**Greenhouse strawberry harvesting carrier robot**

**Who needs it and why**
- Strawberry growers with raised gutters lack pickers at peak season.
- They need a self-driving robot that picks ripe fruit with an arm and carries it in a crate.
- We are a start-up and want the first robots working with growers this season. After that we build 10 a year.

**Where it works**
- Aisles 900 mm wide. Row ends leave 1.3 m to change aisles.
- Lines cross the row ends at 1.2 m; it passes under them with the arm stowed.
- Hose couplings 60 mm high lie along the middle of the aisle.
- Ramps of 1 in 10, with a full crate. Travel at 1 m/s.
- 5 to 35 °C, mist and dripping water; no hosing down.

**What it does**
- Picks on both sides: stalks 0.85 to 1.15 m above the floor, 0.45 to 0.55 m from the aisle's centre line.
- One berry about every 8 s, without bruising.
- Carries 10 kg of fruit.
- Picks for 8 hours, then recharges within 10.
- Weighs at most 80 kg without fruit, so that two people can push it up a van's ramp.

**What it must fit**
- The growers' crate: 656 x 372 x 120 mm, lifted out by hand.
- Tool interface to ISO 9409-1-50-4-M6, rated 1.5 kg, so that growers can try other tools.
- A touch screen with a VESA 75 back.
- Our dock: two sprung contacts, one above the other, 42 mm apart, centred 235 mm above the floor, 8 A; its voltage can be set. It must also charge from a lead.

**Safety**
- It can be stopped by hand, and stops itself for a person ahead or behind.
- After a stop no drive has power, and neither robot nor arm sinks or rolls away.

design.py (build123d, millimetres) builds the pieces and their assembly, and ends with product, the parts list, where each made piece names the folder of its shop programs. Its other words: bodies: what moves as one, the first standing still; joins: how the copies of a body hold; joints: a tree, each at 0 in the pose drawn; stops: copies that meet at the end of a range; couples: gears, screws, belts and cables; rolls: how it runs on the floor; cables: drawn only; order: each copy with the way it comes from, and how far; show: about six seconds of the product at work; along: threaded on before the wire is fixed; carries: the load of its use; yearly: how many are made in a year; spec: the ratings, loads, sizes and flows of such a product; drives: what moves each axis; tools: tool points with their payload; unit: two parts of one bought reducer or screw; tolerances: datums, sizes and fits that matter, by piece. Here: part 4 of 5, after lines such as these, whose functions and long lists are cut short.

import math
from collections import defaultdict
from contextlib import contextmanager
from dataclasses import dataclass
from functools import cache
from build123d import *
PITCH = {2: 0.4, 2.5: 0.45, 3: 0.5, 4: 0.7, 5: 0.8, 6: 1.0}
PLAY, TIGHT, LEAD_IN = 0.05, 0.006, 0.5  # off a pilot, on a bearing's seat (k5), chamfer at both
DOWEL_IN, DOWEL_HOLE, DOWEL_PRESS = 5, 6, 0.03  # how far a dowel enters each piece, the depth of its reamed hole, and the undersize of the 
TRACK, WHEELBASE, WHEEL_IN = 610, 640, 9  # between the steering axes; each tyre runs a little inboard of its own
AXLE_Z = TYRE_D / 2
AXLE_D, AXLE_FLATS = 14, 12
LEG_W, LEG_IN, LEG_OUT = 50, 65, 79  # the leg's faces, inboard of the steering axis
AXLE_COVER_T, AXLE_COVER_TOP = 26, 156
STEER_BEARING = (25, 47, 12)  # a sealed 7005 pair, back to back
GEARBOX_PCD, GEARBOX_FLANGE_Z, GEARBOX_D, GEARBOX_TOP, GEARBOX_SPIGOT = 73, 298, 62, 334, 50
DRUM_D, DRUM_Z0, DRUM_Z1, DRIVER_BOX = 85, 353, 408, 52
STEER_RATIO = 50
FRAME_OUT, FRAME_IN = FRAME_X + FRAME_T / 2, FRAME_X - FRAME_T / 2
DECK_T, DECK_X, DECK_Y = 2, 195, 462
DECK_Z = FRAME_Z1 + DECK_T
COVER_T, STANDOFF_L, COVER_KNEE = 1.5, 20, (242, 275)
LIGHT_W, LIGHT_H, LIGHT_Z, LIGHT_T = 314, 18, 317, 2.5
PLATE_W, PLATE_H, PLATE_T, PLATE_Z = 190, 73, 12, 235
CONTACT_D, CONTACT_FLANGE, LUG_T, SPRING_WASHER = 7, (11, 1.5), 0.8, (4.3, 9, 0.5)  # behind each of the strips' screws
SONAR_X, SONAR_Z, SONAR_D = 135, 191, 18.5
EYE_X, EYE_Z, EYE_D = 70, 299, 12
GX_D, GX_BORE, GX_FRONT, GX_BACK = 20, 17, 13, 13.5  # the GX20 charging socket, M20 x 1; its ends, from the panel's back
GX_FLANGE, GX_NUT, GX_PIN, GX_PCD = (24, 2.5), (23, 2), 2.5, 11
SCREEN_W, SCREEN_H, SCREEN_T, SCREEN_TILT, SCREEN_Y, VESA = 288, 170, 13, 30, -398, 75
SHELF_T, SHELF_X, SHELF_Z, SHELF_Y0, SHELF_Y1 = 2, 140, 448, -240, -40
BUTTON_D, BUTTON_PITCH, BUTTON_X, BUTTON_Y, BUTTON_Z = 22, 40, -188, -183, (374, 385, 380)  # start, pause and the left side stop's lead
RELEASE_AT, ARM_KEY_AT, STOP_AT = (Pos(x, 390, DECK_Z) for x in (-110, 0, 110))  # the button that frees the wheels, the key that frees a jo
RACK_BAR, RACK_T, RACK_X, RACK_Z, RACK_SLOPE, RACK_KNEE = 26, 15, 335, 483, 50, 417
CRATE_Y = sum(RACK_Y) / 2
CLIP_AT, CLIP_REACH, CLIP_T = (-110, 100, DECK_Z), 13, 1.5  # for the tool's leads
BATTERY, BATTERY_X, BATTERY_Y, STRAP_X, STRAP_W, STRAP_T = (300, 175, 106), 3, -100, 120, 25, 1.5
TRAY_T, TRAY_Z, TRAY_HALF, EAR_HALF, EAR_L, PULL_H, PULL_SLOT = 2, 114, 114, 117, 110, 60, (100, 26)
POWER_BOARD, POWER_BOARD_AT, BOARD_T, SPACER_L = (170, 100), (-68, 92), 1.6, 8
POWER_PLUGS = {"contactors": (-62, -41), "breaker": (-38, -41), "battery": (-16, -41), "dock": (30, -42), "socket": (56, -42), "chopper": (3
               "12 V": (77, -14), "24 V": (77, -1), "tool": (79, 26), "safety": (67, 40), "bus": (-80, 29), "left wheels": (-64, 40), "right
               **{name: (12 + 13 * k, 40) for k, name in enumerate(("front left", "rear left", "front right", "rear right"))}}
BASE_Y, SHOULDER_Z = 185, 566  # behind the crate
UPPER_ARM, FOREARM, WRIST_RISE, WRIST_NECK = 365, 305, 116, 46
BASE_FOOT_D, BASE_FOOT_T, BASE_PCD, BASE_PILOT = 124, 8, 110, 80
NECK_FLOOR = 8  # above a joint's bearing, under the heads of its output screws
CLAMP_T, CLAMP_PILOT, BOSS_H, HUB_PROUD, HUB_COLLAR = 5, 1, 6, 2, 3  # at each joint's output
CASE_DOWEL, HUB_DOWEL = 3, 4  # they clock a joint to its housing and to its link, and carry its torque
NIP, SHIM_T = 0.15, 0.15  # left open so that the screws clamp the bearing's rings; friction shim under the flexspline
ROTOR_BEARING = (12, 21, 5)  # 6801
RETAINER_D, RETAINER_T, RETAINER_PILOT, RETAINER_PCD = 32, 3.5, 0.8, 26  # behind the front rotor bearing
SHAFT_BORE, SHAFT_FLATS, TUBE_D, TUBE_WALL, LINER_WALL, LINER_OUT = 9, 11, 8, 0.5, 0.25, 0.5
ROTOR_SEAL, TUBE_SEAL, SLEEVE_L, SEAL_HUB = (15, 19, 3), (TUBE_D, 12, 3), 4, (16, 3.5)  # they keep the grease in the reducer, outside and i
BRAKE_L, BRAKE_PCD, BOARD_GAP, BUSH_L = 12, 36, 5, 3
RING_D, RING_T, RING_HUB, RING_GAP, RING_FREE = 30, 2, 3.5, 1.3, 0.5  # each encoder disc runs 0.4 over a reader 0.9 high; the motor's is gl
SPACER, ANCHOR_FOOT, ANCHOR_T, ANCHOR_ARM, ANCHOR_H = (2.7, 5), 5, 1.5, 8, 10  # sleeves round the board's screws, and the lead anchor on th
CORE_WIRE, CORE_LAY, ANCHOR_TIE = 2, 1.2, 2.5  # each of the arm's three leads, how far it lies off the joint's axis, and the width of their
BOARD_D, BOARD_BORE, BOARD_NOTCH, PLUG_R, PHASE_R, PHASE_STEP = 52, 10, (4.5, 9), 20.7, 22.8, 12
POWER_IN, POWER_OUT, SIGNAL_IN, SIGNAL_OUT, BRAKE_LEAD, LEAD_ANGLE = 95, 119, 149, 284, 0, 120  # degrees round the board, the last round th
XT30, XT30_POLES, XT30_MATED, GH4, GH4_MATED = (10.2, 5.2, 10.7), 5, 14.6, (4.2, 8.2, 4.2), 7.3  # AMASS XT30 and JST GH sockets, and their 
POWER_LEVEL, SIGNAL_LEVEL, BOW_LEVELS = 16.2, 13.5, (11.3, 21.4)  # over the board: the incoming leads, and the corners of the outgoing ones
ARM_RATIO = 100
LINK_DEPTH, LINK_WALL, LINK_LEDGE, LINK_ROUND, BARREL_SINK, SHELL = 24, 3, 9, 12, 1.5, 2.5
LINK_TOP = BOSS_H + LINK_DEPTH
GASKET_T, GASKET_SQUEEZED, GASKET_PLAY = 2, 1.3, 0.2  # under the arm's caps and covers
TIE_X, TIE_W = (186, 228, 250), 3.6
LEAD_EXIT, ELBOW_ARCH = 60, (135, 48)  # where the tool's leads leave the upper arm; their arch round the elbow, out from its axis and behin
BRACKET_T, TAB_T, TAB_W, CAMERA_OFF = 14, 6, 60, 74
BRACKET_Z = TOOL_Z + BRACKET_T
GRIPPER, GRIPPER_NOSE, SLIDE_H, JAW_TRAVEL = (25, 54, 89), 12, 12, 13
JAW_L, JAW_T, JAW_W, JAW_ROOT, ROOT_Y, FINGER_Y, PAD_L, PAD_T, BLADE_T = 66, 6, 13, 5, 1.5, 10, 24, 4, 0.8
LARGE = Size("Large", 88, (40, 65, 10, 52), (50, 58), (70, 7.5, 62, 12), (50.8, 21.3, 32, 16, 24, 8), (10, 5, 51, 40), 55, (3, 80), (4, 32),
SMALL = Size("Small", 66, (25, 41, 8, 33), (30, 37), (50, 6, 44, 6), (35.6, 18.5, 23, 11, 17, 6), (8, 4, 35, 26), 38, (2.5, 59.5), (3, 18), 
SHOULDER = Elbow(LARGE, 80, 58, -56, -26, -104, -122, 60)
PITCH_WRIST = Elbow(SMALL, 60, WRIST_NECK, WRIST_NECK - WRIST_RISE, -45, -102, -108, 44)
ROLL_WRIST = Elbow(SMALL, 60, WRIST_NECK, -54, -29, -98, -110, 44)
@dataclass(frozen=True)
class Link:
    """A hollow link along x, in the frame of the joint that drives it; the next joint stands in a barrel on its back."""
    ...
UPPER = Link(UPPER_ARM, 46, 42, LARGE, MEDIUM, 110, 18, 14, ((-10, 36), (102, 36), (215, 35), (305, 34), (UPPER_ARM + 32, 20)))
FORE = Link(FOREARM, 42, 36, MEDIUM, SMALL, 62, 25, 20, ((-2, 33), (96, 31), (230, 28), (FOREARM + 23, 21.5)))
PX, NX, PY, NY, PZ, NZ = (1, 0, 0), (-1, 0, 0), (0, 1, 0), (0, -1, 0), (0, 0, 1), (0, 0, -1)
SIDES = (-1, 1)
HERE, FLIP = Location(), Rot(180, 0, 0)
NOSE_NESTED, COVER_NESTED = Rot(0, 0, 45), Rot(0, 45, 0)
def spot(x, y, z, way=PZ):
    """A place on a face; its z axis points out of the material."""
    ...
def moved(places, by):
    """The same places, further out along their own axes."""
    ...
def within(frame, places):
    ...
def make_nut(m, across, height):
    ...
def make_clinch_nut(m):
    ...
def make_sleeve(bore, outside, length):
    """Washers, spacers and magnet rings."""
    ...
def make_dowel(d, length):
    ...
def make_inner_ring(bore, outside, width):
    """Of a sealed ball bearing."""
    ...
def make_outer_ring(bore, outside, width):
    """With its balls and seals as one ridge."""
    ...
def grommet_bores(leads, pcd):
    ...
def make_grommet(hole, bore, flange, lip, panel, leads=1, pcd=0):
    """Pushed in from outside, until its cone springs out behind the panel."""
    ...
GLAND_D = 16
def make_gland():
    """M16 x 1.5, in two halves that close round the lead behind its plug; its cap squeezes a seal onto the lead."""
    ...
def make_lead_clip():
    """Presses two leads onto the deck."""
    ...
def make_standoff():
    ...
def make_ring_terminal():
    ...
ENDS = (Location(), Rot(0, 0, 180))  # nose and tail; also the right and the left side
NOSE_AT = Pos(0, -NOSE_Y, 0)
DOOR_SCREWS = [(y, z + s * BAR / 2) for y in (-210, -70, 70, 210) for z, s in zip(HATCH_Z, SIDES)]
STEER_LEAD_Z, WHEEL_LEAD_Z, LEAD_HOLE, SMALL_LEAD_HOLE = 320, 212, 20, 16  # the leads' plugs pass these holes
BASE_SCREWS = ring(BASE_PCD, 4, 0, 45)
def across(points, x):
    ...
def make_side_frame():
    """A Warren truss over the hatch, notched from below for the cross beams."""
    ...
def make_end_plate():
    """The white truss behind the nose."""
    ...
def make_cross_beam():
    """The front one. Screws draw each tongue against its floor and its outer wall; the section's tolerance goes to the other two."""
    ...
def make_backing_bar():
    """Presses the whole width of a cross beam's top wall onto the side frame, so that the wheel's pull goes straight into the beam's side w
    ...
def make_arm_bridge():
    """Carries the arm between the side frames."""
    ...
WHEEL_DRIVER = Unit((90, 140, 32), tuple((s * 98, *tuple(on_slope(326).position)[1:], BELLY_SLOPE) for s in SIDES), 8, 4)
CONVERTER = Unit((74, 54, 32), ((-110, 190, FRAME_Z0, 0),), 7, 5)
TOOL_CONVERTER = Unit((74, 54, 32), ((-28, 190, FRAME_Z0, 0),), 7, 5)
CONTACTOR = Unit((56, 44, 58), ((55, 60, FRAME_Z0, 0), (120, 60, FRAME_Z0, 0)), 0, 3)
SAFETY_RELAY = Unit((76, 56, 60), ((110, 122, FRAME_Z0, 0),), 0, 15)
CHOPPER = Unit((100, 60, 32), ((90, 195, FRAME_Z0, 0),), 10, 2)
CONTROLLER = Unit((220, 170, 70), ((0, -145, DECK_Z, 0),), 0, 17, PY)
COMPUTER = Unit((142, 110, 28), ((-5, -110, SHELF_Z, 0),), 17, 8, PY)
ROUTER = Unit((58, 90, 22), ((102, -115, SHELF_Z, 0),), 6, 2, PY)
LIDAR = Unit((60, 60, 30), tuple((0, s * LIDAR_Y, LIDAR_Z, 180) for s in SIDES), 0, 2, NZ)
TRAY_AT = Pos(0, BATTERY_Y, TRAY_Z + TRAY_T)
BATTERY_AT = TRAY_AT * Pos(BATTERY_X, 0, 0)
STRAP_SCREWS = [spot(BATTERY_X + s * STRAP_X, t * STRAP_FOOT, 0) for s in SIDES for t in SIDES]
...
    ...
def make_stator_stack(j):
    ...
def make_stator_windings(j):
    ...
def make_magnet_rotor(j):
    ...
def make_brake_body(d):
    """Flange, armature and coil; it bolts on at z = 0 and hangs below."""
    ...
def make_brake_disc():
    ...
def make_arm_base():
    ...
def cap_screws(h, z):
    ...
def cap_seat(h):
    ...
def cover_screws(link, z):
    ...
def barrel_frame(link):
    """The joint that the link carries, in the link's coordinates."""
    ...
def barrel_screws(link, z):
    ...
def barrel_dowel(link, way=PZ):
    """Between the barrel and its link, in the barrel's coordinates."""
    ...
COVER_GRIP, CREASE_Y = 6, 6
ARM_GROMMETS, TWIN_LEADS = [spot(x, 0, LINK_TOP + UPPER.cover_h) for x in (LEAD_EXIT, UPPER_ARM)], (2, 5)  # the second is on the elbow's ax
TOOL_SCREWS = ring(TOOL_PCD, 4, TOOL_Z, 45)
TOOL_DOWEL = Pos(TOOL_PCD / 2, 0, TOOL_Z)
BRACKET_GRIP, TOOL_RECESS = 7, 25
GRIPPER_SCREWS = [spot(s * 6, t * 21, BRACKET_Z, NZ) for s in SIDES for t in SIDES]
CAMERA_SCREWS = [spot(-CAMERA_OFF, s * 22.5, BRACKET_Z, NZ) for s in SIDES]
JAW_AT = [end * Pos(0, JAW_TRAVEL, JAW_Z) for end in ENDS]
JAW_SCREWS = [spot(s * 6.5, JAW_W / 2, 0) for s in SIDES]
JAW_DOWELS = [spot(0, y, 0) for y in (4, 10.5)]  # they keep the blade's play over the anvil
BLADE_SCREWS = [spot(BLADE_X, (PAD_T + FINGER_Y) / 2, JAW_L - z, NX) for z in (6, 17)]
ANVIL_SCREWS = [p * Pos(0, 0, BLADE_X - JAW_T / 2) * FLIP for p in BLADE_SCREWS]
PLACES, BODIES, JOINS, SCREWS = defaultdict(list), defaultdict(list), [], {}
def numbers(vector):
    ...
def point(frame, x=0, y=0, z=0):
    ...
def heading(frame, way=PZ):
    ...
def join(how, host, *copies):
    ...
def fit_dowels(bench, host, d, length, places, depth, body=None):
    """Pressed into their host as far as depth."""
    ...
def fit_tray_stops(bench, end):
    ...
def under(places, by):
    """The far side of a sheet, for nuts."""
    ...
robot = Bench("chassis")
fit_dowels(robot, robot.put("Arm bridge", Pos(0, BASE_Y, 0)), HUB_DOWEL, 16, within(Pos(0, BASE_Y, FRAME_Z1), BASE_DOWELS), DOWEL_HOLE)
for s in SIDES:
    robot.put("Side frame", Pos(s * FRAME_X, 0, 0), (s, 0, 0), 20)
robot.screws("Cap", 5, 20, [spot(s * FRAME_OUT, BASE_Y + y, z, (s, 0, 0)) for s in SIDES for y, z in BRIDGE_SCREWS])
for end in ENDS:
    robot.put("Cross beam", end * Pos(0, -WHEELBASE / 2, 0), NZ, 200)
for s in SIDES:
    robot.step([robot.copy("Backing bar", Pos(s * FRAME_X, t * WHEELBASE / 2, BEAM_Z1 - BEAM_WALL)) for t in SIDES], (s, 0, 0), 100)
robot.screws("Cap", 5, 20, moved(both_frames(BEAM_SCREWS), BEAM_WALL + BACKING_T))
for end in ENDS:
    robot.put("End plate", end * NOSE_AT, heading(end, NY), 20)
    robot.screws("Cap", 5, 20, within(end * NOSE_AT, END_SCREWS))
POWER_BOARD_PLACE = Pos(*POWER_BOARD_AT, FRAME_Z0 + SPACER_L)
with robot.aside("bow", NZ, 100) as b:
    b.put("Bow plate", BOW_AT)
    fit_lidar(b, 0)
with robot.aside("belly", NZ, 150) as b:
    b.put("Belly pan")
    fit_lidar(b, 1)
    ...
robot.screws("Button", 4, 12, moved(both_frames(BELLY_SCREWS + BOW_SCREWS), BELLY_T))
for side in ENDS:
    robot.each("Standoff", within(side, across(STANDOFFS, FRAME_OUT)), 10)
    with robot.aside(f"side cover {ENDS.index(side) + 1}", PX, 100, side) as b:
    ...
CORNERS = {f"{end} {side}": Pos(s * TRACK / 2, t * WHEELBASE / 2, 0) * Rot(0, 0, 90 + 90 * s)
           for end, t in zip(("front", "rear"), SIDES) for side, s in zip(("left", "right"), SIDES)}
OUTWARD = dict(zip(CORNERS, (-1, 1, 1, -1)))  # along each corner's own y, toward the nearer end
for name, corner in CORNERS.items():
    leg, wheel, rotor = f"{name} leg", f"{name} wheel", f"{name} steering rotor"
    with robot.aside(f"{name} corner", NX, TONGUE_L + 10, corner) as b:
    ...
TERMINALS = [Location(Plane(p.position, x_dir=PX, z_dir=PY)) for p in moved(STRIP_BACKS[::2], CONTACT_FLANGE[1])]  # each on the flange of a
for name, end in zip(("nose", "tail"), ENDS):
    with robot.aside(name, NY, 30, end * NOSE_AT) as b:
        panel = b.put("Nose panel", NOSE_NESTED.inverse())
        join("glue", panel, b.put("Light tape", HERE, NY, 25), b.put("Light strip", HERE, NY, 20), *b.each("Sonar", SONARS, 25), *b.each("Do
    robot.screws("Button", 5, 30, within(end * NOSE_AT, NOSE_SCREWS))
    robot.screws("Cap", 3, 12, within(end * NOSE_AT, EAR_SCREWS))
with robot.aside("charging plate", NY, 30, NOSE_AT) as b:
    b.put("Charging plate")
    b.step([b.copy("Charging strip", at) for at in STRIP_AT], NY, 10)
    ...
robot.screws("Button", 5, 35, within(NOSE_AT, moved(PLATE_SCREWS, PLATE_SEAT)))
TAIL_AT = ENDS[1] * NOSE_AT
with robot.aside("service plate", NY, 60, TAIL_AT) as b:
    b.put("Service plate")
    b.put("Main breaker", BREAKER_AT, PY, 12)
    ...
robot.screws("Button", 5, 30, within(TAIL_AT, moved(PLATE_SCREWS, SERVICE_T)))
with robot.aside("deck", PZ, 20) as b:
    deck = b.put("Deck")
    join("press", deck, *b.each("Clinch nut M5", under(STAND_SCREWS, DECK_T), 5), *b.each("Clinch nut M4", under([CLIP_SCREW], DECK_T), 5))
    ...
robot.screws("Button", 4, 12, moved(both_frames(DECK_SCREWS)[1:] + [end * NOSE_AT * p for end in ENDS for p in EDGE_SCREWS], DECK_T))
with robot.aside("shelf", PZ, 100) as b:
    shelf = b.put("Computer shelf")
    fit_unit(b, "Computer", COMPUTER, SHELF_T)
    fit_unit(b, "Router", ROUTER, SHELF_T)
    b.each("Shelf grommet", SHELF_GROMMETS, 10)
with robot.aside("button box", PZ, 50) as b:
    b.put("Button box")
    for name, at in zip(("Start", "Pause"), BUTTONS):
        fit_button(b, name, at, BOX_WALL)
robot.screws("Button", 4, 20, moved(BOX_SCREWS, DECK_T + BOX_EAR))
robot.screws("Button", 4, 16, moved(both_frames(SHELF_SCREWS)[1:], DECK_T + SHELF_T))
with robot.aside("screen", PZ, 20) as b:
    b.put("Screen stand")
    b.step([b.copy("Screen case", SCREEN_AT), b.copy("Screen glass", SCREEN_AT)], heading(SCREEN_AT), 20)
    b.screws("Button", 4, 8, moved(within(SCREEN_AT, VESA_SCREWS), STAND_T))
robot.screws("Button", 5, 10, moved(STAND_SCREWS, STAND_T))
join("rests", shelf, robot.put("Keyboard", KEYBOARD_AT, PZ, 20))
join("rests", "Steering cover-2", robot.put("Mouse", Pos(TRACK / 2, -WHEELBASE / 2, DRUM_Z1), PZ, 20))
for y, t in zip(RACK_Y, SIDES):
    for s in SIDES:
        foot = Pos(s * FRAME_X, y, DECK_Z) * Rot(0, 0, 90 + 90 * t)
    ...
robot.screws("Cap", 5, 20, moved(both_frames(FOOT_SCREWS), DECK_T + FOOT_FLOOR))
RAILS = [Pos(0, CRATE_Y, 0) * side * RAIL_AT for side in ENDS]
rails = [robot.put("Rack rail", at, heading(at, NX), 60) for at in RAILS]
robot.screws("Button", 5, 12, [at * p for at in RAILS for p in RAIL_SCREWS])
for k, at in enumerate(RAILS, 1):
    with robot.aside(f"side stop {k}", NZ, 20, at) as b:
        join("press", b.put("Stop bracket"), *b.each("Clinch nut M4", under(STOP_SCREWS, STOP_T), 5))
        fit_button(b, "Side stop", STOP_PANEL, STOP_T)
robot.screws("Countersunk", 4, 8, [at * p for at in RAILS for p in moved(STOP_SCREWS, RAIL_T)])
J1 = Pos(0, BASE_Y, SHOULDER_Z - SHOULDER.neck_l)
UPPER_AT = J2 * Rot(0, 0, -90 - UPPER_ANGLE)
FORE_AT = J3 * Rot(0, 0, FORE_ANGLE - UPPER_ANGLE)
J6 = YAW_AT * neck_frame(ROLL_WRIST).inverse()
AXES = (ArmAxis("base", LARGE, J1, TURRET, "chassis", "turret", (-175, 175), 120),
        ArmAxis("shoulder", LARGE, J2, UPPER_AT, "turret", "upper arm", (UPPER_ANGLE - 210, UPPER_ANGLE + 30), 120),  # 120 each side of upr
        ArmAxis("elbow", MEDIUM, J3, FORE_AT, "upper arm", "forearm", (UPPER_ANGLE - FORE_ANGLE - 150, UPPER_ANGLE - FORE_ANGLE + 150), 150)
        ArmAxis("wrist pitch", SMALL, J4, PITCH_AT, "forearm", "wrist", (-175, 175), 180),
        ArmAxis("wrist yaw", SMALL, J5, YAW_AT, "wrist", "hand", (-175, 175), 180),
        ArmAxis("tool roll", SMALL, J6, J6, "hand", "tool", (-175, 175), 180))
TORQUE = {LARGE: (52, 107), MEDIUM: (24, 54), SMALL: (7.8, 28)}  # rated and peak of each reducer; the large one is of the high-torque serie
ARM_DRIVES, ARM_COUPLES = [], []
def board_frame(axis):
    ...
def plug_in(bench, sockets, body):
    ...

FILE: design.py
def fit_joint(axis):
    """Builds a joint on the bench, with its outgoing leads through its tube, soldered to its board and tied to their anchor, then slides it into its housing from the front.

    In service it is changed whole: the leads end in plugs that pass the floor of the next link. The base joint is plugged in before it is lowered.
    """
    j, n, out, spin = axis.size, axis.size.name, axis.moves, f"{axis.name} rotor"
    turn = axis.frame.inverse() * axis.output
    with robot.aside(f"{axis.name} joint", PZ, 25 - j.z_board, axis.frame, axis.on) as b:
        fit_dowels(b, b.put(f"{n} gear case"), CASE_DOWEL, 2 * DOWEL_IN, [case_dowel(j, j.z_flange, NZ)], DOWEL_IN)
        b.bearing(f"{n} roller", HERE, PZ, 15, out)
        with b.aside(f"{axis.name} hub", NZ, 50, turn, out) as h:
            hub = h.put(f"{n} output hub")
            fit_dowels(h, hub, HUB_DOWEL, 2 * DOWEL_IN, hub_dowels(j, HUB_PROUD - NIP), DOWEL_IN)
        b.put(f"{n} friction shim", turn, NZ, 40, out)
        cup = b.put(f"{n} flexspline", turn, NZ, 40, out)
        b.screws("Cap", 3, 10, within(turn, cup_screws(j, j.z_cup - cup_boss(j))), out)
        b.put(f"{n} circular spline", HERE, NZ, 12)
        with b.aside(f"{axis.name} motor", NZ, 15) as m:
            m.put(f"{n} motor case")
            _, front = m.bearing("Rotor bearing", Pos(0, 0, j.z_motor), NZ, 45, spin)
            with m.aside(f"{axis.name} retainer", NZ, 45, Pos(0, 0, j.z_motor)) as r:
                join("press", r.put("Bearing retainer"), r.put("Rotor seal", Pos(0, 0, -RETAINER_T), NZ, 5))
            m.screws("Countersunk", 2, 8, retainer_screws(j.z_motor - RETAINER_T), sunk=j.z_motor - j.z_brake)
            with m.aside(f"{axis.name} rotor shaft", NZ, 50) as r:
                shaft = r.put(f"{n} rotor shaft", body=spin)
                _, rear = r.bearing("Rotor bearing", Pos(0, 0, j.z_rear - ROTOR_BEARING[2]), NZ, 25, spin)
                magnets = r.put(f"{n} magnet rotor", HERE, PZ, 35, spin)
                sleeve = r.put("Wear sleeve", Pos(0, 0, j.z_motor - SLEEVE_L), PZ, 22, spin)
            with m.aside(f"{axis.name} wave generator", PZ, 15, body=spin) as w:
                plug = w.put(f"{n} wave generator")
                join("press", plug, w.put("Tube seal", Pos(0, 0, j.z_spline - 0.3 + SEAL_HUB[1] - TUBE_SEAL[2]), PZ, 5))
        b.screws("Cap", 3, 16, spline_screws(j, j.z_web - SPLINE_GRIP))
        stator = b.copy(f"{n} stator")
        b.step([stator, b.copy(f"{n} windings")], NZ, 50)
        b.put("Wave washer", Pos(0, 0, j.z_rear - ROTOR_BEARING[2] - 0.5), NZ, 20)  # drawn as a flat ring of its fitted height; free, its waves stand higher
        b.put(f"{n} rear plate", HERE, NZ, 25)
        b.screws("Countersunk", 2, 6, rear_screws(j))
        brake = "Main brake" if j is LARGE else "Brake"
        b.step([b.copy(brake, Pos(0, 0, j.z_brake)), b.copy(f"{brake} disc", Pos(0, 0, j.z_brake), spin)], NZ, 18)
        b.screws("Cap", 2.5, 16, brake_screws(j.z_brake - BRAKE_L))
        join("glue", shaft, magnets, sleeve, plug, b.put("Motor encoder ring", Pos(0, 0, j.z_ring - RING_T), NZ, 5, spin))
        tube = b.put(f"{n} cable tube", HERE, NZ, tube_top(j) - j.z_board, out)  # from behind, with the lip of its seal
        join("glue", tube, hub, b.put(f"{n} tube liner", HERE, PZ, tube_top(j) + 2 - j.z_end, out))
        b.each("Board spacer", board_screws(j.z_brake - BRAKE_L), 5)
        with b.aside(f"{axis.name} board", PZ, 12, Pos(0, 0, j.z_board) * FLIP) as d:
            board = d.put("Joint board")
            sockets = {name: (d.put(f"{name} socket", on_board(angle), PZ, 5), d.frame * on_board(angle)) for name, angle in (("Power", POWER_IN), ("Signal", SIGNAL_IN))}
            join("solder", board, *(socket for socket, _ in sockets.values()))
            join("glue", board, d.put("Tube bush", Pos(0, 0, (BOARD_T - BUSH_L) / 2), PZ, 12))
        b.put("Output encoder ring", Pos(0, 0, j.z_end), NZ, 8, out)
        if axis is AXES[-1]:  # no leads go on from the last joint
            b.screws("Cap", 2.5, 25, board_screws(j.z_board - BOARD_T))
        else:
            top = Pos(0, 0, j.z_board - BOARD_T) * FLIP
            with b.aside(f"{axis.name} anchor", PZ, 10, top) as a:
                anchor = a.put("Lead anchor")
                join("glue", anchor, *a.each("Anchor sleeve", moved(BOARD_SCREWS, -BOARD_T), 12))
            b.screws("Cap", 2.5, 35, board_screws(j.z_board - BOARD_T - ANCHOR_H))
            join("tie", anchor, b.tie("Anchor tie", top * POST_AT))
        b.screws("Set", 2, 3, [Pos(0, 0, j.z_end) * RING_SCREW], out)
        join("glue", m.steps[0]["put"][0], stator)
        join("press", shaft, front, rear)
        if axis is AXES[0]:
            plug_in(b, sockets, axis.on)
    with robot.aside(f"{axis.name} seal", PZ, 10, axis.frame, axis.on) as b:
        join("press", b.put(f"{n} clamp ring"), b.put(f"{n} seal", HERE, PZ, 8))
    robot.screws("Cap", j.mount[0], 16 if j is SMALL else 20, within(axis.frame, mount_screws(j, MOUNT_GRIP)), axis.on)
    if axis is not AXES[0]:
        plug_in(robot, sockets, axis.on)
    ARM_DRIVES.append({"joint": axis.name, "by": [stator, magnets], "rated": TORQUE[j][0], "peak": TORQUE[j][1], "speed": axis.speed, "brake": True})
    ARM_COUPLES.append({"follows": spin, "drive": axis.name, "ratio": -ARM_RATIO, "between": [plug, cup], "unit": True})


def fit_output(axis, floor, length):
    robot.screws("Cap", axis.size.output[0], length, within(axis.output, output_screws(axis.size, floor)), axis.moves)


def fit_housing(name, h, before, axis):
    robot.put(f"{name} housing", axis.frame, heading(before.output), 15, axis.on)
    fit_output(before, NECK_FLOOR, 16)
    fit_joint(axis)
    with robot.aside(f"{name.lower()} cap", NZ, 0, axis.frame, axis.on) as b:
        join("glue", b.put(f"{name} cap"), b.put(f"{name} cap gasket", HERE, PZ, 10 + h.cap_z - h.back))
    robot.steps[-1] = {"put": robot.steps[-1]["put"], "path": [heading(axis.frame, way) for way in ((-GASKET_T, 0, -GASKET_T), (0, 0, h.back - h.cap_z - 10))]}  # it lands slantwise, and so does not shear its gasket
    robot.screws("Cap", 2.5, 8, within(axis.frame, cap_screws(h, cap_seat(h))), axis.on, cap_seat(h) - h.crown)


def fit_link(name, link, before, axis):
    ledge, j = BOSS_H + LINK_LEDGE, link.carries
    with robot.aside(name.lower(), PZ, 15, before.output, axis.on) as b:
        fit_dowels(b, b.put(name), CASE_DOWEL, 2 * DOWEL_IN, [barrel_frame(link) * barrel_dowel(link)], DOWEL_IN)
        b.put(f"{name} barrel", barrel_frame(link), NZ, 10)
        b.screws("Cap", j.mount[0], 16, barrel_screws(link, ledge))
    fit_output(before, ledge, 25)
    fit_joint(axis)
    with robot.aside(f"{name.lower()} cover", PZ, 30, before.output, axis.on) as b:
        join("glue", b.put(f"{name} cover", COVER_NESTED.inverse()), b.put(f"{name} gasket", HERE, NZ, 5))
    robot.screws("Cap", 2.5, 12, within(before.output, cover_screws(link, LINK_TOP + COVER_GRIP)), axis.on)


BASE_AT = Pos(0, BASE_Y, DECK_Z)
robot.put("Arm base", BASE_AT, PZ, 10)
robot.screws("Cap", 6, 20, within(BASE_AT, moved(BASE_SCREWS, BASE_FOOT_T)))
fit_joint(AXES[0])
fit_housing("Shoulder", SHOULDER, *AXES[0:2])
fit_link("Upper arm", UPPER, *AXES[1:3])
join("snap", "Upper arm cover-1", *robot.each("Arm grommet", within(UPPER_AT, ARM_GROMMETS), 10, "upper arm"))
fit_link("Forearm", FORE, *AXES[2:4])
fit_housing("Wrist", PITCH_WRIST, *AXES[3:5])
fit_housing("Hand", ROLL_WRIST, *AXES[4:6])
flange = robot.put("Tool flange", J6, heading(J6), 15, "tool")
fit_output(AXES[5], NECK_FLOOR, 16)
join("press", flange, robot.put("Dowel 6x12", J6 * TOOL_DOWEL * Pos(0, 0, -7), heading(J6), 10, "tool"))
JAWS = ("jaw", "second jaw")
with robot.aside("picking tool", PZ, 15, J6, "tool") as b:
    b.put("Camera bracket")
    b.put("Camera", HERE, PZ, 10)
    b.screws("Cap", 3, 10, moved(CAMERA_SCREWS, TAB_T))
    slides = [b.copy("Gripper slide", at, jaw) for at, jaw in zip(JAW_AT, JAWS)]
    b.step([b.copy("Gripper body"), b.copy("Gripper head"), *slides], PZ, 10)
    b.screws("Cap", 3, 12, moved(GRIPPER_SCREWS, BRACKET_GRIP))
    for at, jaw, slide in zip(JAW_AT, JAWS, slides):
        fit_dowels(b, slide, 2, 6, within(at, JAW_DOWELS), 3, jaw)
        with b.aside(jaw, PZ, 10, at, jaw) as f:
            join("glue", f.put("Jaw"), f.put("Jaw pad", HERE, NY, 5))  # with a food-grade silicone adhesive
            if jaw == JAWS[0]:
                f.put("Blade", HERE, NX, 5)
                f.screws("Cap", 2, 6, moved(BLADE_SCREWS, BLADE_T))
            else:
                f.put("Anvil", HERE, PX, 5)
                f.screws("Cap", 2, 6, ANVIL_SCREWS)
        b.screws("Cap", 3, 10, within(at, moved(JAW_SCREWS, JAW_ROOT)), jaw)
robot.screws("Cap", 6, 16, within(J6, moved(TOOL_SCREWS, BRACKET_GRIP)), "tool")
for number, x in enumerate(TIE_X, 1):
    join("tie", "Forearm cover-1", robot.tie(f"Cable tie {number}", FORE_AT, "forearm"))
crate = robot.put("Crate", Pos(0, CRATE_Y, RACK_Z), PZ, 40)
for rail in rails:
    join("rests", rail, crate)

# ---- Last, as in service: the battery slides in from the left and is plugged in, and the doors are shut
with robot.aside("battery", NX, 2 * DOOR_X + 10, TRAY_AT) as b:
    tray = b.put("Battery tray")
    join("press", tray, *b.each("Clinch nut M4", under(STRAP_SCREWS, TRAY_T), 5))
    b.put("Battery", Pos(BATTERY_X, 0, 0), PZ, 20)
    for s in SIDES:
        with b.aside(f"strap {SIDES.index(s) + 1}", PZ, BATTERY[2] + 15, Pos(BATTERY_X + s * STRAP_X, 0, 0)) as t:
            join("glue", t.put("Battery strap"), t.put("Battery pad", HERE, NZ, BATTERY[2] + 5))
    b.screws("Button", 4, 6, moved(STRAP_SCREWS, STRAP_T))
for runner in runners:
    join("rests", runner, tray)
fit_tray_stops(robot, -1)
for side in ENDS:
    with robot.aside(f"door {ENDS.index(side) + 1}", PX, 20, side) as b:
        join("glue", b.put("Side door"), b.put("Door gasket", HERE, NX, 10))
    robot.screws("Button", 4, 12, within(side, across(DOOR_SCREWS, DOOR_FACE)))

# ======================================================================== cables

CABLES = []


def cable(d, *corners, finish="black rubber", bend=3.05):
    """Straight runs between corners (body, point), bent at so many diameters or at a corner's own radius."""
    at = [corner[1] for corner in corners]
    ways = [(b - a).normalized() for a, b in zip(at, at[1:])]
    stations = [(corners[0][0], at[0], ways[0])]
    for (body, p, *radius), before, after in zip(corners[1:], ways, ways[1:]):
        back = max([bend * d, *radius]) * math.tan(math.radians(before.get_angle(after)) / 2)
        stations += [(body, p - before * back, before), (body, p + after * back, after)] if back > 0.01 else [(body, p, after)]
    stations.append((corners[-1][0], at[-1], ways[-1]))
    CABLES.append({"d": d, "finish": finish, "through": [[body, numbers(p), numbers(way)] for body, p, way in stations]})


def slack(corners, radius):
    return [(*corner, radius) for corner in corners]


def on(body, frame, *points):
    return [(body, point(frame, *p)) for p in points]


def fixed(*points, frame=HERE):
    return on("chassis", frame, *points)


def plug(place, rise):
    """From a socket's floor straight out to the first bend."""
    return fixed((0, 0, 0), (0, 0, rise), frame=place)


def socket(unit, k, copy=0):
    return unit.places[copy] * unit.socket(k)


def riser(place, z):
    return plug(place, (z - place.position.Z) / heading(place)[2])


def back(corners):
    return corners[::-1]


def deck_pass(grommet, k, top, bottom):
    """Down through one of a grommet's bores."""
    x, y, _ = point(DECK_GROMMETS[grommet] * grommet_bores(*GROMMET_LEADS)[k])
    return fixed((x, y, top), (x, y, bottom))


def from_controller(k, grommet, seat, bottom):
    start = socket(CONTROLLER, k)
    return plug(start, 20) + deck_pass(grommet, seat, start.position.Z, bottom)


def power_plug(name):
    return POWER_BOARD_PLACE * Pos(*POWER_PLUGS[name], BOARD_T)


def arch(d, start, end, z):
    """Between two sockets that face up."""
    cable(d, *riser(start, z), *back(riser(end, z)))


LOW, MID, HIGH = 195, 230, 315  # levels at which leads cross the belly

# Supply
start = point(BATTERY_AT * BATTERY_PLUG)
cable(7, ("chassis", start), *back(riser(power_plug("battery"), start.Z)))
cable(7, *riser(power_plug("breaker"), MID), *back(plug(TAIL_AT * BREAKER_AT * Pos(0, MID - PLATE_Z, -BREAKER[2]) * FLIP, 60)))
cable(4, *riser(power_plug("socket"), MID + 5), *back(plug(TAIL_AT * SOCKET_AT * Pos(0, 0, -GX_BACK) * FLIP, 60)))
for terminal, side, finish in zip(TERMINALS, SIDES, ("black rubber", "red rubber")):
    x, y, z = point(NOSE_AT * terminal, 30, 0, 2.2)
    cable(3, *fixed((x - 14, y, z), (x, y, z), (x, y + 50, z), (x, y + 90, MID + 2 * side)), *back(riser(power_plug("dock") * Pos(2.5 * side, 0, 0), MID + 2 * side)), finish=finish)
for name, unit in (("12 V", CONVERTER), ("24 V", TOOL_CONVERTER)):
    arch(4, power_plug(name), socket(unit, 0), LOW - 25)
cable(3, *from_controller(7, 1, 0, MID + 30), *back(riser(socket(TOOL_CONVERTER, 2), MID + 30)))
cable(3, *from_controller(6, 1, 1, MID + 20), *back(riser(power_plug("bus"), MID + 20)))
for k, (unit, outlet) in enumerate(((COMPUTER, 3), (ROUTER, 0))):
    start = socket(unit, outlet)
    cable(3, *plug(start, 22), *deck_pass(1, 2 + 3 * k, start.position.Z, MID + 40), *back(riser(socket(CONVERTER, 2 + k), MID + 40)))
for s, finish in zip(SIDES, ("black rubber", "red rubber")):
    cable(1.5, *riser(socket(CONVERTER, 4) * Pos(s, 0, 0), MID - 12), *back(plug(TAIL_AT * FAN_AT * Pos(-s, -19.5, -FAN_T) * FLIP, 60)), finish=finish)

# Drive rail: through both contactors, and to the chopper
arch(4, power_plug("contactors") * Pos(3.6, 0, 0), socket(CONTACTOR, 0, 0), LOW + 10)
arch(4, socket(CONTACTOR, 1, 0), socket(CONTACTOR, 0, 1), LOW - 15)
arch(4, socket(CONTACTOR, 1, 1), power_plug("contactors") * Pos(-3.6, 0, 0), LOW + 20)
arch(5, power_plug("chopper"), socket(CHOPPER, 0), LOW - 12)

# Stop circuit
arch(3, socket(TOOL_CONVERTER, 4), socket(SAFETY_RELAY, 0), LOW - 5)
arch(5, power_plug("safety"), socket(SAFETY_RELAY, 6), LOW + 5)
arch(3, power_plug("arm brakes"), socket(SAFETY_RELAY, 12), LOW - 20)
arch(3, socket(CHOPPER, 1), socket(SAFETY_RELAY, 10), LOW + 12)
start, (x, y, _) = socket(CONTROLLER, 16), STATE_GROMMET.position
cable(4, *plug(start, 20), *fixed((x, y, start.position.Z), (x, y, MID + 15)), *back(riser(socket(SAFETY_RELAY, 11), MID + 15)))
for k in range(2):
    arch(3, socket(CONTACTOR, 2, k), socket(SAFETY_RELAY, 8 + k), LOW)
for k, at in zip((13, 3, 5), (RELEASE_AT, ARM_KEY_AT, STOP_AT)):
    cable(3, *fixed((0, 0, -34), (0, 0, HIGH - 15 - DECK_Z), frame=at), *back(riser(socket(SAFETY_RELAY, k), HIGH - 15)))
start, pause, stop = ([*fixed((0, 0, -34), (0, 0, BUTTON_X - x), frame=at), *fixed((x, -25, at.position.Z))] for at, x in zip((*BUTTONS, STOP_LEAD), (-116, -121, -126)))
cable(3, *start, *deck_pass(0, 5, BUTTON_Z[0], HIGH - 25), *back(riser(socket(SAFETY_RELAY, 1), HIGH - 25)))
left_stop, right_stop = (fixed((0, 0, -34), (0, 0, -54), frame=at * STOP_PANEL) for at in RAILS)
cable(3, *left_stop, *stop, *deck_pass(1, 3, BUTTON_Z[2], HIGH - 30), *back(riser(socket(SAFETY_RELAY, 2), HIGH - 30)))
x, y, _ = STOP_GROMMET.position
cable(4, *right_stop, *fixed((x, y, 400), (x, y, MID + 35)), *back(riser(socket(SAFETY_RELAY, 14), MID + 35)))
cable(3, *pause, *back(plug(socket(CONTROLLER, 8), 45)))
for copy, (grommet, seat, level) in enumerate(((1, 4, MID + 10), (2, 5, MID + 10))):  # each lidar's scan goes to the controller, its field's output to the safety relay
    cable(3, *from_controller(9 + copy, grommet, seat, level), *back(riser(socket(LIDAR, 0, copy), level)))
    arch(3, socket(LIDAR, 1, copy), socket(SAFETY_RELAY, 7 - 3 * copy), level - 4)

# Running gear
for k, side in enumerate(("left", "right")):
    arch(5, power_plug(f"{side} wheels"), socket(WHEEL_DRIVER, 1, k), LOW + 18)

for k, (name, corner) in enumerate(CORNERS.items()):
    inside, rise, sag = TRACK / 2 - FRAME_IN + 30, LEG_OUT + 17.5, AXLE_COVER_TOP + 24
    y = -90 * OUTWARD[name]  # the loop that lets the wheel steer hangs toward the middle
    onward = [(inside + 20, 0, MID + 4)] if k < 2 else []
    cable(5, *on(f"{name} leg", corner, (LEG_OUT + 10.5, 0, AXLE_Z + 1), (rise, 0, AXLE_Z + 8), (rise, 0, AXLE_COVER_TOP + 4), (rise, 0, sag)),
          *fixed((rise, y, sag), (rise, y, WHEEL_LEAD_Z), (rise, 0, WHEEL_LEAD_Z), (inside - 10, 0, WHEEL_LEAD_Z), *onward, frame=corner),
          *back(riser(socket(WHEEL_DRIVER, 3 * (k // 2 != k % 2), k % 2), MID + 4 if onward else WHEEL_LEAD_Z)))
    cable(4, *fixed((DRIVER_BOX, 0, GEARBOX_TOP + 10), (DRIVER_BOX + 10, 0, GEARBOX_TOP + 10), (DRIVER_BOX + 36, 0, STEER_LEAD_Z), (inside, 0, STEER_LEAD_Z), frame=corner),
          *back(riser(power_plug(name), STEER_LEAD_Z)), finish="red rubber")

# Lights and sensors at both ends
for k, end in enumerate((NOSE_AT, TAIL_AT)):
    leads = [[(-60, nose_y(60) + LED_FLOOR, LIGHT_Z), (-60, 50, LIGHT_Z)]]
    leads += [[(s * EYE_X, nose_y(EYE_X) + 8, EYE_Z), (s * EYE_X, 50, EYE_Z)] for s in SIDES]
    leads += [[(s * SONAR_X, nose_y(SONAR_X) + 18.5, SONAR_Z), (s * SONAR_X, 45, SONAR_Z), (s * SONAR_X, 45, HIGH - 8)] for s in SIDES]
    for seat, lead in enumerate(leads):
        cable(3, *from_controller(11 * k + seat, 2 * k, seat, lead[-1][2]), *back(fixed(*lead, frame=end)))

# Computer
cable(4, *plug(socket(COMPUTER, 7), 25), *back(plug(socket(ROUTER, 1), 39)))
cable(4, *plug(socket(COMPUTER, 2), 36), *back(plug(socket(CONTROLLER, 5), 41)))
cable(3, *plug(socket(COMPUTER, 1), 32), *fixed((-82, -27, SHELF_Z + 12)), *back(plug(KEYBOARD_AT * spot(-KEYBOARD[0] / 2, 0, 5, NX), 28)))
SCREEN_PLUG = SCREEN_AT * spot(-90, SCREEN_H / 2, SCREEN_T / 2, PY)
cable(4, *plug(socket(COMPUTER, 0), 22), *fixed((-90, -37, SHELF_Z + 7), (-90, SHELF_Y0 + 10, SHELF_Z + 12)), *back(plug(SCREEN_PLUG, 8)))


# Arm: two fine-stranded ETFE cores of 1.5 mm2 and a signal lead of 4 x 0.08 mm2 pass from board to board; they fill under a third of each joint's lined tube
@dataclass(frozen=True)
class Core:
    finish: str
    pole: int  # its side of the power plug; the signal lead has none
    in_notch: float

    level = property(lambda c: POWER_LEVEL if c.pole else SIGNAL_LEVEL)
    in_tube = property(lambda c: (c.pole * CORE_LAY * math.sin(math.radians(60)), CORE_LAY / 2 if c.pole else -CORE_LAY))


CORES = (Core("red rubber", -1, 0), Core("black rubber", 1, 2.1), Core("grey rubber", 0, -2.1))


def outlet(axis, core):
    """From the board's pads in a bow to the anchor's tie, and on into the tube."""
    angle, r = (POWER_OUT, PLUG_R) if core.pole else (SIGNAL_OUT, PHASE_R)
    aside, (u, v), (knee, peak) = core.pole * XT30_POLES / 2, core.in_tube, BOW_LEVELS
    pads, mouth = (board_frame(axis) * on_board(a, 0) for a in (angle, POWER_OUT))
    return on(axis.on, pads, (r, aside, 0), (r, aside, knee)) + on(axis.on, mouth, (v, u, peak), (v, u, 0))


def inlet(axis, core, run):
    """Into the plug; the power cores come along `run` to its flank."""
    if core.pole:
        return on(axis.on, board_frame(axis) * on_board(POWER_IN, PLUG_R + core.pole * XT30_POLES / 2), (0, run, core.level), (0, math.copysign(1.5, run), core.level))
    return on(axis.on, board_frame(axis) * on_board(SIGNAL_IN), (0, 0, core.level), (0, 0, GH4_MATED))


for core in CORES:
    start, (u, v) = power_plug("arm" if core.pole else "arm signal") * Pos(-core.pole * XT30_POLES / 2, 0, 0), core.in_tube
    corners = inlet(AXES[0], core, -11)
    x, y, _ = (corners[0][1] - J1.position) * 0.7 + J1.position
    cable(CORE_WIRE, *riser(start, HIGH - 20), *fixed((x, y, HIGH - 20), (x, y, DECK_Z)), *corners, finish=core.finish)
    for before, axis, holder in zip(AXES, AXES[1:], (SHOULDER, UPPER, FORE, PITCH_WRIST, ROLL_WRIST)):
        j, corners = axis.size, outlet(before, core)
        if isinstance(holder, Link):
            last = inlet(axis, core, 12)
            x, y, z = point(before.output.inverse(), *last[0][1])
            level = max(z, LINK_TOP + 10)
            corners += on(axis.on, before.output, (u, v, 0), (u, v, level - u), (LEAD_EXIT, 0.7 * y, level), *[(x, y, level)] * (level > z))
        else:
            last, x, y, notch = inlet(axis, core, -4.5), j.case / 2 + 2.2, -core.in_notch, max(BOARD_D / 2 - 2.7, j.brake[0] / 2 + 2.3)
            if holder.neck_z > j.z_brake:
                out, way = x, [(x, y, j.z_brake - 2.5), (notch, y, j.z_brake - 2.5 - 0.95 * (x - notch))]
            else:
                out, way = x + 2, [(notch, y, holder.neck_z - 7)]
            corners += on(axis.on, before.output, (u, -v, 0), (u, -v, holder.neck_l - out - CORE_WIRE / 2 * (u < 0))) + on(axis.on, axis.frame, *way, (notch, y, j.z_board - BOARD_T - core.level))
        cable(CORE_WIRE, *corners, *last, finish=core.finish)
for axis in AXES:
    j, r = axis.size, axis.size.spline[0] / 2 - 2.2
    for k in (-1, 0, 1):  # phases of 0.75 mm2
        cable(1.6, *on(axis.on, axis.frame * Rot(0, 0, LEAD_ANGLE), (r, 1.7 * k, j.z_rear + 1), (r, 1.7 * k, j.z_board + max(r - PHASE_R, 8) - 1.5)),
              *on(axis.on, axis.frame * Rot(0, 0, LEAD_ANGLE + PHASE_STEP * k), (PHASE_R, 0, j.z_board)), finish="orange rubber")
    cable(1.5, *on(axis.on, board_frame(axis) * Rot(0, 0, BRAKE_LEAD), (BRAKE_PCD / 2, 0, -BOARD_GAP), (BRAKE_PCD / 2, 0, 0)), finish="red rubber")

# The gripper's and the camera's lead: a loop at the wrist, along the forearm's back, through the upper arm, and a loop to the clip on the deck.
# They arch round the upper arm and enter it on the elbow's axis, so that the elbow twists them but never pulls them
LEAD_BOW = 100  # how far the gripper's lead bows out sideways, so that it stays slack at both ends of the wrist's turn
WRIST_LOOP = [Vector(FOREARM + x, y, z) for x, y, z in ((185, 0, -35), (120, 36, -30), (62, 24, -22), (34, -40, -16))]
x, y, _ = TOOL_GROMMET.position
ends = (([(-4, GRIPPER[1] / 2 + 8, BRACKET_Z + 12), (-4, LEAD_BOW, BRACKET_Z + 12), (40, LEAD_BOW + 15, 122)], [*riser(power_plug("tool"), HIGH - 10), *fixed((x, y, HIGH - 10), (x, y, DECK_Z + 28), (x, y + 35, DECK_Z + 28))]),
        ([(-CAMERA_OFF, -36, BRACKET_Z), (-CAMERA_OFF, -36, BRACKET_Z - 14), (-30, -40, 16), (30, -38, 40), (46, 20, 120)], plug(socket(COMPUTER, 5), 70)))
for s, (start, end) in zip(SIDES, ends):
    gap, bore, inside, crown = 2.1 * s, TWIN_LEADS[1] / 2 * s, LINK_TOP + 2.3, LINK_TOP + UPPER.cover_h
    behind = point(FORE_AT.inverse() * UPPER_AT, UPPER_ARM, 0, crown + ELBOW_ARCH[1]).Z
    loop = on("forearm", FORE_AT, *(p + Vector(0, 0, gap) for p in WRIST_LOOP))
    cable(4, *on("tool", J6, *start[:-1]), *slack(on("tool", J6, start[-1]) + loop[:-1], 45), loop[-1],
          *on("forearm", FORE_AT, (FOREARM - 26, -40, -14 + gap), (FOREARM - 42, gap, BOSS_H - 2.2)),
          *slack(on("forearm", FORE_AT, (ELBOW_ARCH[0], gap, BOSS_H - 2.2), (ELBOW_ARCH[0], gap, behind)) + on("upper arm", UPPER_AT, (UPPER_ARM, bore, crown + ELBOW_ARCH[1])), 40),
          *on("upper arm", UPPER_AT, (UPPER_ARM, bore, inside), (LEAD_EXIT, bore, inside)), *slack(on("upper arm", UPPER_AT, (LEAD_EXIT, bore, crown + 45)), 30),
          *slack(fixed((-150, 345 + gap, SHOULDER_Z - 20), (-150, 300, DECK_Z + 40 + gap)), 30), *fixed((gap, 70, 2.05), (gap, -30, 2.05), frame=Pos(*CLIP_AT)), *back(end))
for k, along in ((1, 0.33), (1, 0.58), (2, 0.45)):
    way = WRIST_LOOP[k + 1] - WRIST_LOOP[k]
    at = Location(Plane(WRIST_LOOP[k] + way * along, x_dir=way.cross(Vector(PZ)).cross(way), z_dir=way))
    robot.tie("Lead tie", FORE_AT * at, "forearm")


def made(folder, material, finish):
    return {"folder": folder, "material": material, "finish": finish}


def bought(name, finish, material, grams, **more):
    return {"bought": name, "finish": finish, "material": material, "grams": grams, **more}


def tapped(places, m, depth, pitch=None, male=False):
    return [{"male": male, "d": m, "pitch": pitch or PITCH[m], "from": numbers(p.position), "to": numbers(point(p, 0, 0, -depth))} for p in places]


def boxed(name, unit, finish, grams):
    return bought(name, finish, "aluminium", grams, threads=tapped(unit.screws, 4, 8))


def hardened_dowel(d, length):
    return bought(f"hardened dowel pin {d} m6 x {length}, steel, ISO 8734", "ground steel", "hardened steel, 60 HRC", round(0.0061 * d * d * length, 2))


def joint_pieces(j, reducer, motor, rollers):
    """With the grams of the bought parts."""
    n, folder = j.name, j.name.lower()
    gear = f"strain wave reducer, large-bore cup set {round(j.cup[0] / 2.54)} with a hub on its wave generator, {ARM_RATIO} to 1, {TORQUE[j][0]} N m"
    frameless = f"frameless torque motor {j.spline[0]} x {j.motor[0]}, bore {j.motor[3]}, {motor[0]} N m, 48 V"
    bearing = "crossed roller bearing {} x {} x {}".format(*j.bearing)
    return {
        f"{n} clamp ring": made(f"{folder}_clamp_ring", ALU, WHITE),
        f"{n} gear case": made(f"{folder}_gear_case", ALU, f"{BLUE} anodised aluminium"),
        f"{n} output hub": made(f"{folder}_output_hub", HARD_ALU, "aluminium"),
        f"{n} motor case": made(f"{folder}_motor_case", ALU, "aluminium"),
        f"{n} rotor shaft": made(f"{folder}_rotor_shaft", HARD_ALU, "aluminium"),
        f"{n} rear plate": made(f"{folder}_rear_plate", ALU, "aluminium"),
        f"{n} cable tube": made(f"{folder}_cable_tube", "stainless steel 304", "stainless steel"),
        f"{n} tube liner": bought(f"nylon sleeving {TUBE_BORE:g} x {LINER_WALL}, cut to {tube_top(j) + LINER_OUT - j.z_end:.0f}", "white plastic", "PA66", 0.6),
        f"{n} circular spline": bought(gear, "steel", "ductile iron", reducer[0]),
        f"{n} flexspline": bought(gear, "steel", "alloy steel", reducer[1]),
        f"{n} wave generator": bought(gear, "steel", "steel", reducer[2]),
        f"{n} friction shim": bought(f"diamond friction shim {j.cup[2]} x {j.cup[3] + 0.2} x {SHIM_T}", "nickel", "steel", round(j.cup[2] ** 2 / 1600, 2)),
        f"{n} stator": bought(frameless, "steel", "electrical steel", motor[1]),
        f"{n} windings": bought(frameless, "copper", "copper", motor[2]),
        f"{n} magnet rotor": bought(frameless, "nickel", "steel", motor[3]),
        f"{n} roller outer ring": bought(bearing, "steel", "bearing steel", rollers[0]),
        f"{n} roller inner ring": bought(bearing, "steel", "bearing steel", rollers[1]),
        f"{n} seal": bought("rotary shaft seal {} x {} x 4, NBR".format(*j.seal), "black rubber", "rubber NBR", 3),
    }


def hinge(name, fixed_body, moving_body, frame, travel=None):
    return {"name": name, "type": "hinge", "on": fixed_body, "moves": moving_body, "at": numbers(frame.position), "axis": heading(frame), **({"range": numbers(travel)} if travel else {})}


ALU, HARD_ALU, SHEET, NYLON = "aluminium 6061-T6", "aluminium 7075-T6", "aluminium 5052-H32", "PA12"
WHITE, GREY, BLUE, FOAM = "#ecece8 paint", "#a9aba6 paint", "#5aa0d2", "#d4d6d6 foam"
HUB_MOTOR = "servo hub motor 36 V 200 W with encoder, spring-applied brake and 200 x 50 tyre"
GEARBOX = f"planetary gearbox 62 mm, {STEER_RATIO} to 1, 30 N m"
STEER_MOTOR = "brushless servo motor 36 V 80 W, 0.35 N m, with a battery-free multi-turn absolute encoder and CAN driver"
PARALLEL_GRIPPER = "parallel gripper, servo motor with rack and pinion, preloaded guides, 24 V, CAN, 26 mm stroke, 50 N"
SCREEN = "touch screen 11.6 inch, USB-C, 6 W"
MAIN_BRAKE, BRAKE = (f"thin spring-applied brake {j.brake[1]} N m, 36 V 5 W, {j.brake[0]} x {BRAKE_L}, rated to stay open at half voltage" for j in (LARGE, SMALL))
STEER_RACES = "sealed angular contact ball bearing 7005 AC, {} x {} x {}".format(*STEER_BEARING)
START, PAUSE, STOP = "green push button 22 mm, 1 NO, 24 V", "yellow push button 22 mm, 1 NC, 24 V", "emergency stop button 22 mm, 2 NC, 24 V"
SIDE_STOP, RELEASE = "emergency stop button 22 mm, 30 mm head, 2 NC, 24 V", "blue momentary push button 22 mm, 2 NO, 24 V"
ARM_RELEASE = "keylock switch 22 mm, 2 positions, spring return, 2 NO, 24 V"
ENCODER = f"nonius encoder disc {RING_D} x {RING_T}, 32 pole pairs on a steel back"
SWITCH_THREAD = tapped([HERE], BUTTON_D, 14, 1, True)
PICK = {"base": -14, "shoulder": -45, "elbow": -48, "wrist pitch": -3}
DROP = {"base": 90, "shoulder": -9, "elbow": 5, "wrist pitch": -31}

if __name__ == "__main__":
    assembly = Compound(children=[
        PLACES["Arm bridge"][0] * make_arm_bridge(),  # Arm bridge-1
        *[at * make_side_frame() for at in PLACES["Side frame"]],  # Side frame
        *[at * make_cross_beam() for at in PLACES["Cross beam"]],  # Cross beam
        *[at * make_backing_bar() for at in PLACES["Backing bar"]],  # Backing bar
        *[at * make_end_plate() for at in PLACES["End plate"]],  # End plate
        PLACES["Belly pan"][0] * make_belly_pan(),  # Belly pan-1
        *[at * make_unit(WHEEL_DRIVER) for at in PLACES["Wheel driver"]],  # Wheel driver
        PLACES["Converter 12 V"][0] * make_unit(CONVERTER),  # Converter 12 V-1
        PLACES["Converter 24 V"][0] * make_unit(TOOL_CONVERTER),  # Converter 24 V-1
        *[at * make_unit(CONTACTOR) for at in PLACES["Contactor"]],  # Contactor
        PLACES["Safety relay"][0] * make_unit(SAFETY_RELAY),  # Safety relay-1
        PLACES["Brake chopper"][0] * make_unit(CHOPPER),  # Brake chopper-1
        *[at * make_tray_runner() for at in PLACES["Tray runner"]],  # Tray runner
        *[at * make_sleeve(4.3, 12, 1) for at in PLACES["Stop washer"]],  # Stop washer
        *[at * make_nut(3, 5.5, SPACER_L) for at in PLACES["Board post"]],  # Board post
        PLACES["Power board"][0] * make_power_board(),  # Power board-1
        PLACES["Bow plate"][0] * make_bow_plate(),  # Bow plate-1
        *[at * make_lidar_hanger() for at in PLACES["Lidar hanger"]],  # Lidar hanger
        *[at * make_standoff() for at in PLACES["Standoff"]],  # Standoff
        *[at * make_side_cover() for at in PLACES["Side cover"]],  # Side cover
        *[at * make_clinch_nut(4) for at in PLACES["Clinch nut M4"]],  # Clinch nut M4
        *[at * make_grommet(LEAD_HOLE, 4, 25, 2, COVER_T) for at in PLACES["Small grommet"]],  # Small grommet
        *[at * make_gland() for at in PLACES["Gland"]],  # Gland
        *[at * make_nut(GLAND_D, 22, 5) for at in PLACES["Gland nut"]],  # Gland nut
        *[at * make_corner_housing() for at in PLACES["Corner housing"]],  # Corner housing
        *[at * make_outer_ring(*STEER_BEARING) for at in PLACES["Steering bearing outer ring"]],  # Steering bearing outer ring
        *[at * make_inner_ring(*STEER_BEARING) for at in PLACES["Steering bearing inner ring"]],  # Steering bearing inner ring
        *[at * make_kingpin() for at in PLACES["Kingpin"]],  # Kingpin
        *[at * make_lock_nut() for at in PLACES["Lock nut"]],  # Lock nut
        *[at * make_gearbox_case() for at in PLACES["Gearbox case"]],  # Gearbox case
        *[at * make_gearbox_output() for at in PLACES["Gearbox output"]],  # Gearbox output
        *[at * make_gearbox_input() for at in PLACES["Gearbox input"]],  # Gearbox input
        *[at * make_key() for at in PLACES["Key"]],  # Key
        *[at * make_steering_flange() for at in PLACES["Steering flange"]],  # Steering flange
        *[at * make_steering_cover() for at in PLACES["Steering cover"]],  # Steering cover
        *[at * make_steering_stator() for at in PLACES["Steering stator"]],  # Steering stator
        *[at * make_steering_rotor() for at in PLACES["Steering rotor"]],  # Steering rotor
        *[at * make_dowel(4, 12) for at in PLACES["Dowel 4x12"]],  # Dowel 4x12
        *[at * make_wheel_leg() for at in PLACES["Wheel leg"]],  # Wheel leg
        *[at * make_hub_stator() for at in PLACES["Hub stator"]],  # Hub stator
        *[at * make_hub_shell() for at in PLACES["Hub shell"]],  # Hub shell
        *[at * make_tyre() for at in PLACES["Tyre"]],  # Tyre
        *[at * make_sleeve(15, 28, 2.5) for at in PLACES["Axle washer"]],  # Axle washer
        *[at * make_nut(AXLE_D, 21, 7) for at in PLACES["Axle nut"]],  # Axle nut
        *[at * make_axle_cover() for at in PLACES["Axle cover"]],  # Axle cover
        *[at * make_nose_panel() for at in PLACES["Nose panel"]],  # Nose panel
        *[at * make_led_tape() for at in PLACES["Light tape"]],  # Light tape
        *[at * make_light_strip() for at in PLACES["Light strip"]],  # Light strip
        *[at * make_sonar() for at in PLACES["Sonar"]],  # Sonar
        *[at * make_docking_eye() for at in PLACES["Docking eye"]],  # Docking eye
        PLACES["Charging plate"][0] * make_charging_plate(),  # Charging plate-1
        *[at * make_charging_strip() for at in PLACES["Charging strip"]],  # Charging strip
        *[at * make_contact_bush() for at in PLACES["Contact bush"]],  # Contact bush
        *[at * make_sleeve(*SPRING_WASHER) for at in PLACES["Spring washer"]],  # Spring washer
        *[at * make_nut(4, 7, 3.2) for at in PLACES["Nut M4"]],  # Nut M4
        *[at * make_ring_terminal() for at in PLACES["Ring terminal"]],  # Ring terminal
        PLACES["Service plate"][0] * make_service_plate(),  # Service plate-1
        PLACES["Main breaker"][0] * make_breaker(),  # Main breaker-1
        PLACES["Charging socket"][0] * make_charge_socket(),  # Charging socket-1
        PLACES["Socket nut"][0] * make_nut(GX_D, *GX_NUT),  # Socket nut-1
        PLACES["Fan"][0] * make_fan(),  # Fan-1
        *[at * make_nut(3, 5.5, 2.4) for at in PLACES["Nut M3"]],  # Nut M3
        PLACES["Deck"][0] * make_deck(),  # Deck-1
        *[at * make_clinch_nut(5) for at in PLACES["Clinch nut M5"]],  # Clinch nut M5
        PLACES["Lead clip"][0] * make_lead_clip(),  # Lead clip-1
        *[at * make_grommet(LEAD_HOLE, 3, 25, 2, DECK_T, *GROMMET_LEADS) for at in PLACES["Large grommet"]],  # Large grommet
        *[at * make_grommet(SMALL_LEAD_HOLE, 4, 21, 2, DECK_T) for at in PLACES["Deck grommet"]],  # Deck grommet
        PLACES["Controller"][0] * make_unit(CONTROLLER),  # Controller-1
        *[at * make_unit(LIDAR) for at in PLACES["Lidar"]],  # Lidar
        PLACES["Stop switch"][0] * make_button_body(36, 24),  # Stop switch-1
        PLACES["Stop button"][0] * make_button_head(38, 28, 40),  # Stop button-1
        PLACES["Release switch"][0] * make_button_body(26, 14),  # Release switch-1
        PLACES["Release button"][0] * make_button_head(22, 17, 22),  # Release button-1
        PLACES["Arm release switch"][0] * make_button_body(28, 14),  # Arm release switch-1
        PLACES["Arm release key"][0] * make_switch_key(),  # Arm release key-1
        *[at * make_nut(BUTTON_D, 26, 2.5) for at in PLACES["Switch nut"]],  # Switch nut
        PLACES["Computer shelf"][0] * make_computer_shelf(),  # Computer shelf-1
        PLACES["Computer"][0] * make_unit(COMPUTER),  # Computer-1
        PLACES["Router"][0] * make_unit(ROUTER),  # Router-1
        *[at * make_grommet(10, 7, 14, 2, SHELF_T) for at in PLACES["Shelf grommet"]],  # Shelf grommet
        PLACES["Button box"][0] * make_button_box(),  # Button box-1
        PLACES["Start switch"][0] * make_button_body(26, 14),  # Start switch-1
        PLACES["Start button"][0] * make_button_head(22, 17, 22),  # Start button-1
        PLACES["Pause switch"][0] * make_button_body(26, 14),  # Pause switch-1
        PLACES["Pause button"][0] * make_button_head(22, 17, 22),  # Pause button-1
        *[at * make_button_body(28, 14) for at in PLACES["Side stop switch"]],  # Side stop switch
        *[at * make_button_head(30, 18, 28) for at in PLACES["Side stop button"]],  # Side stop button
        PLACES["Screen stand"][0] * make_screen_stand(),  # Screen stand-1
        PLACES["Screen case"][0] * make_screen_case(),  # Screen case-1
        PLACES["Screen glass"][0] * make_screen_glass(),  # Screen glass-1
        PLACES["Keyboard"][0] * make_keyboard(),  # Keyboard-1
        PLACES["Mouse"][0] * make_mouse(),  # Mouse-1
        *[at * make_rack_arm() for at in PLACES["Rack arm"]],  # Rack arm
        *[at * make_rack_foot() for at in PLACES["Rack foot"]],  # Rack foot

        *[at * make_rack_rail() for at in PLACES["Rack rail"]],  # Rack rail
        *[at * make_stop_bracket() for at in PLACES["Stop bracket"]],  # Stop bracket
        PLACES["Arm base"][0] * make_arm_base(),  # Arm base-1
        *[at * make_gear_case(LARGE) for at in PLACES["Large gear case"]],  # Large gear case
        *[at * make_roller_outer(LARGE) for at in PLACES["Large roller outer ring"]],  # Large roller outer ring
        *[at * make_roller_inner(LARGE) for at in PLACES["Large roller inner ring"]],  # Large roller inner ring
        *[at * make_output_hub(LARGE) for at in PLACES["Large output hub"]],  # Large output hub
        *[at * make_friction_shim(LARGE) for at in PLACES["Large friction shim"]],  # Large friction shim
        *[at * make_flexspline(LARGE) for at in PLACES["Large flexspline"]],  # Large flexspline
        *[at * make_circular_spline(LARGE) for at in PLACES["Large circular spline"]],  # Large circular spline
        *[at * make_motor_case(LARGE) for at in PLACES["Large motor case"]],  # Large motor case
        *[at * make_outer_ring(*ROTOR_BEARING) for at in PLACES["Rotor bearing outer ring"]],  # Rotor bearing outer ring
        *[at * make_inner_ring(*ROTOR_BEARING) for at in PLACES["Rotor bearing inner ring"]],  # Rotor bearing inner ring
        *[at * make_bearing_retainer() for at in PLACES["Bearing retainer"]],  # Bearing retainer
        *[at * make_grease_seal(*ROTOR_SEAL) for at in PLACES["Rotor seal"]],  # Rotor seal
        *[at * make_wear_sleeve() for at in PLACES["Wear sleeve"]],  # Wear sleeve
        *[at * make_grease_seal(*TUBE_SEAL) for at in PLACES["Tube seal"]],  # Tube seal
        *[at * make_rotor_shaft(LARGE) for at in PLACES["Large rotor shaft"]],  # Large rotor shaft
        *[at * make_magnet_rotor(LARGE) for at in PLACES["Large magnet rotor"]],  # Large magnet rotor
        *[at * make_wave_generator(LARGE) for at in PLACES["Large wave generator"]],  # Large wave generator
        *[at * make_stator_stack(LARGE) for at in PLACES["Large stator"]],  # Large stator
        *[at * make_stator_windings(LARGE) for at in PLACES["Large windings"]],  # Large windings
        *[at * make_sleeve(17.4, 20.6, 0.5) for at in PLACES["Wave washer"]],  # Wave washer
        *[at * make_rear_plate(LARGE) for at in PLACES["Large rear plate"]],  # Large rear plate
        *[at * make_brake_body(LARGE.brake[0]) for at in PLACES["Main brake"]],  # Main brake
        *[at * make_brake_disc() for at in PLACES["Main brake disc"]],  # Main brake disc
        *[at * make_sleeve(SHAFT_FLATS, RING_D, RING_T) for at in PLACES["Motor encoder ring"]],  # Motor encoder ring
        *[at * make_sleeve(*SPACER, BOARD_GAP) for at in PLACES["Board spacer"]],  # Board spacer
        *[at * make_joint_board() for at in PLACES["Joint board"]],  # Joint board
        *[at * make_power_socket() for at in PLACES["Power socket"]],  # Power socket
        *[at * make_power_plug() for at in PLACES["Power plug"]],  # Power plug
        *[at * make_signal_socket() for at in PLACES["Signal socket"]],  # Signal socket
        *[at * make_signal_plug() for at in PLACES["Signal plug"]],  # Signal plug
        *[at * make_sleeve(TUBE_D + PLAY, BOARD_BORE - PLAY, BUSH_L) for at in PLACES["Tube bush"]],  # Tube bush
        *[at * make_cable_tube(LARGE) for at in PLACES["Large cable tube"]],  # Large cable tube
        *[at * make_tube_liner(LARGE) for at in PLACES["Large tube liner"]],  # Large tube liner
        *[at * make_output_encoder_ring() for at in PLACES["Output encoder ring"]],  # Output encoder ring
        *[at * make_lead_anchor() for at in PLACES["Lead anchor"]],  # Lead anchor
        *[at * make_sleeve(*SPACER, ANCHOR_H) for at in PLACES["Anchor sleeve"]],  # Anchor sleeve
        *[at * make_anchor_tie() for at in PLACES["Anchor tie"]],  # Anchor tie
        *[at * make_clamp_ring(LARGE) for at in PLACES["Large clamp ring"]],  # Large clamp ring
        *[at * make_output_seal(LARGE) for at in PLACES["Large seal"]],  # Large seal
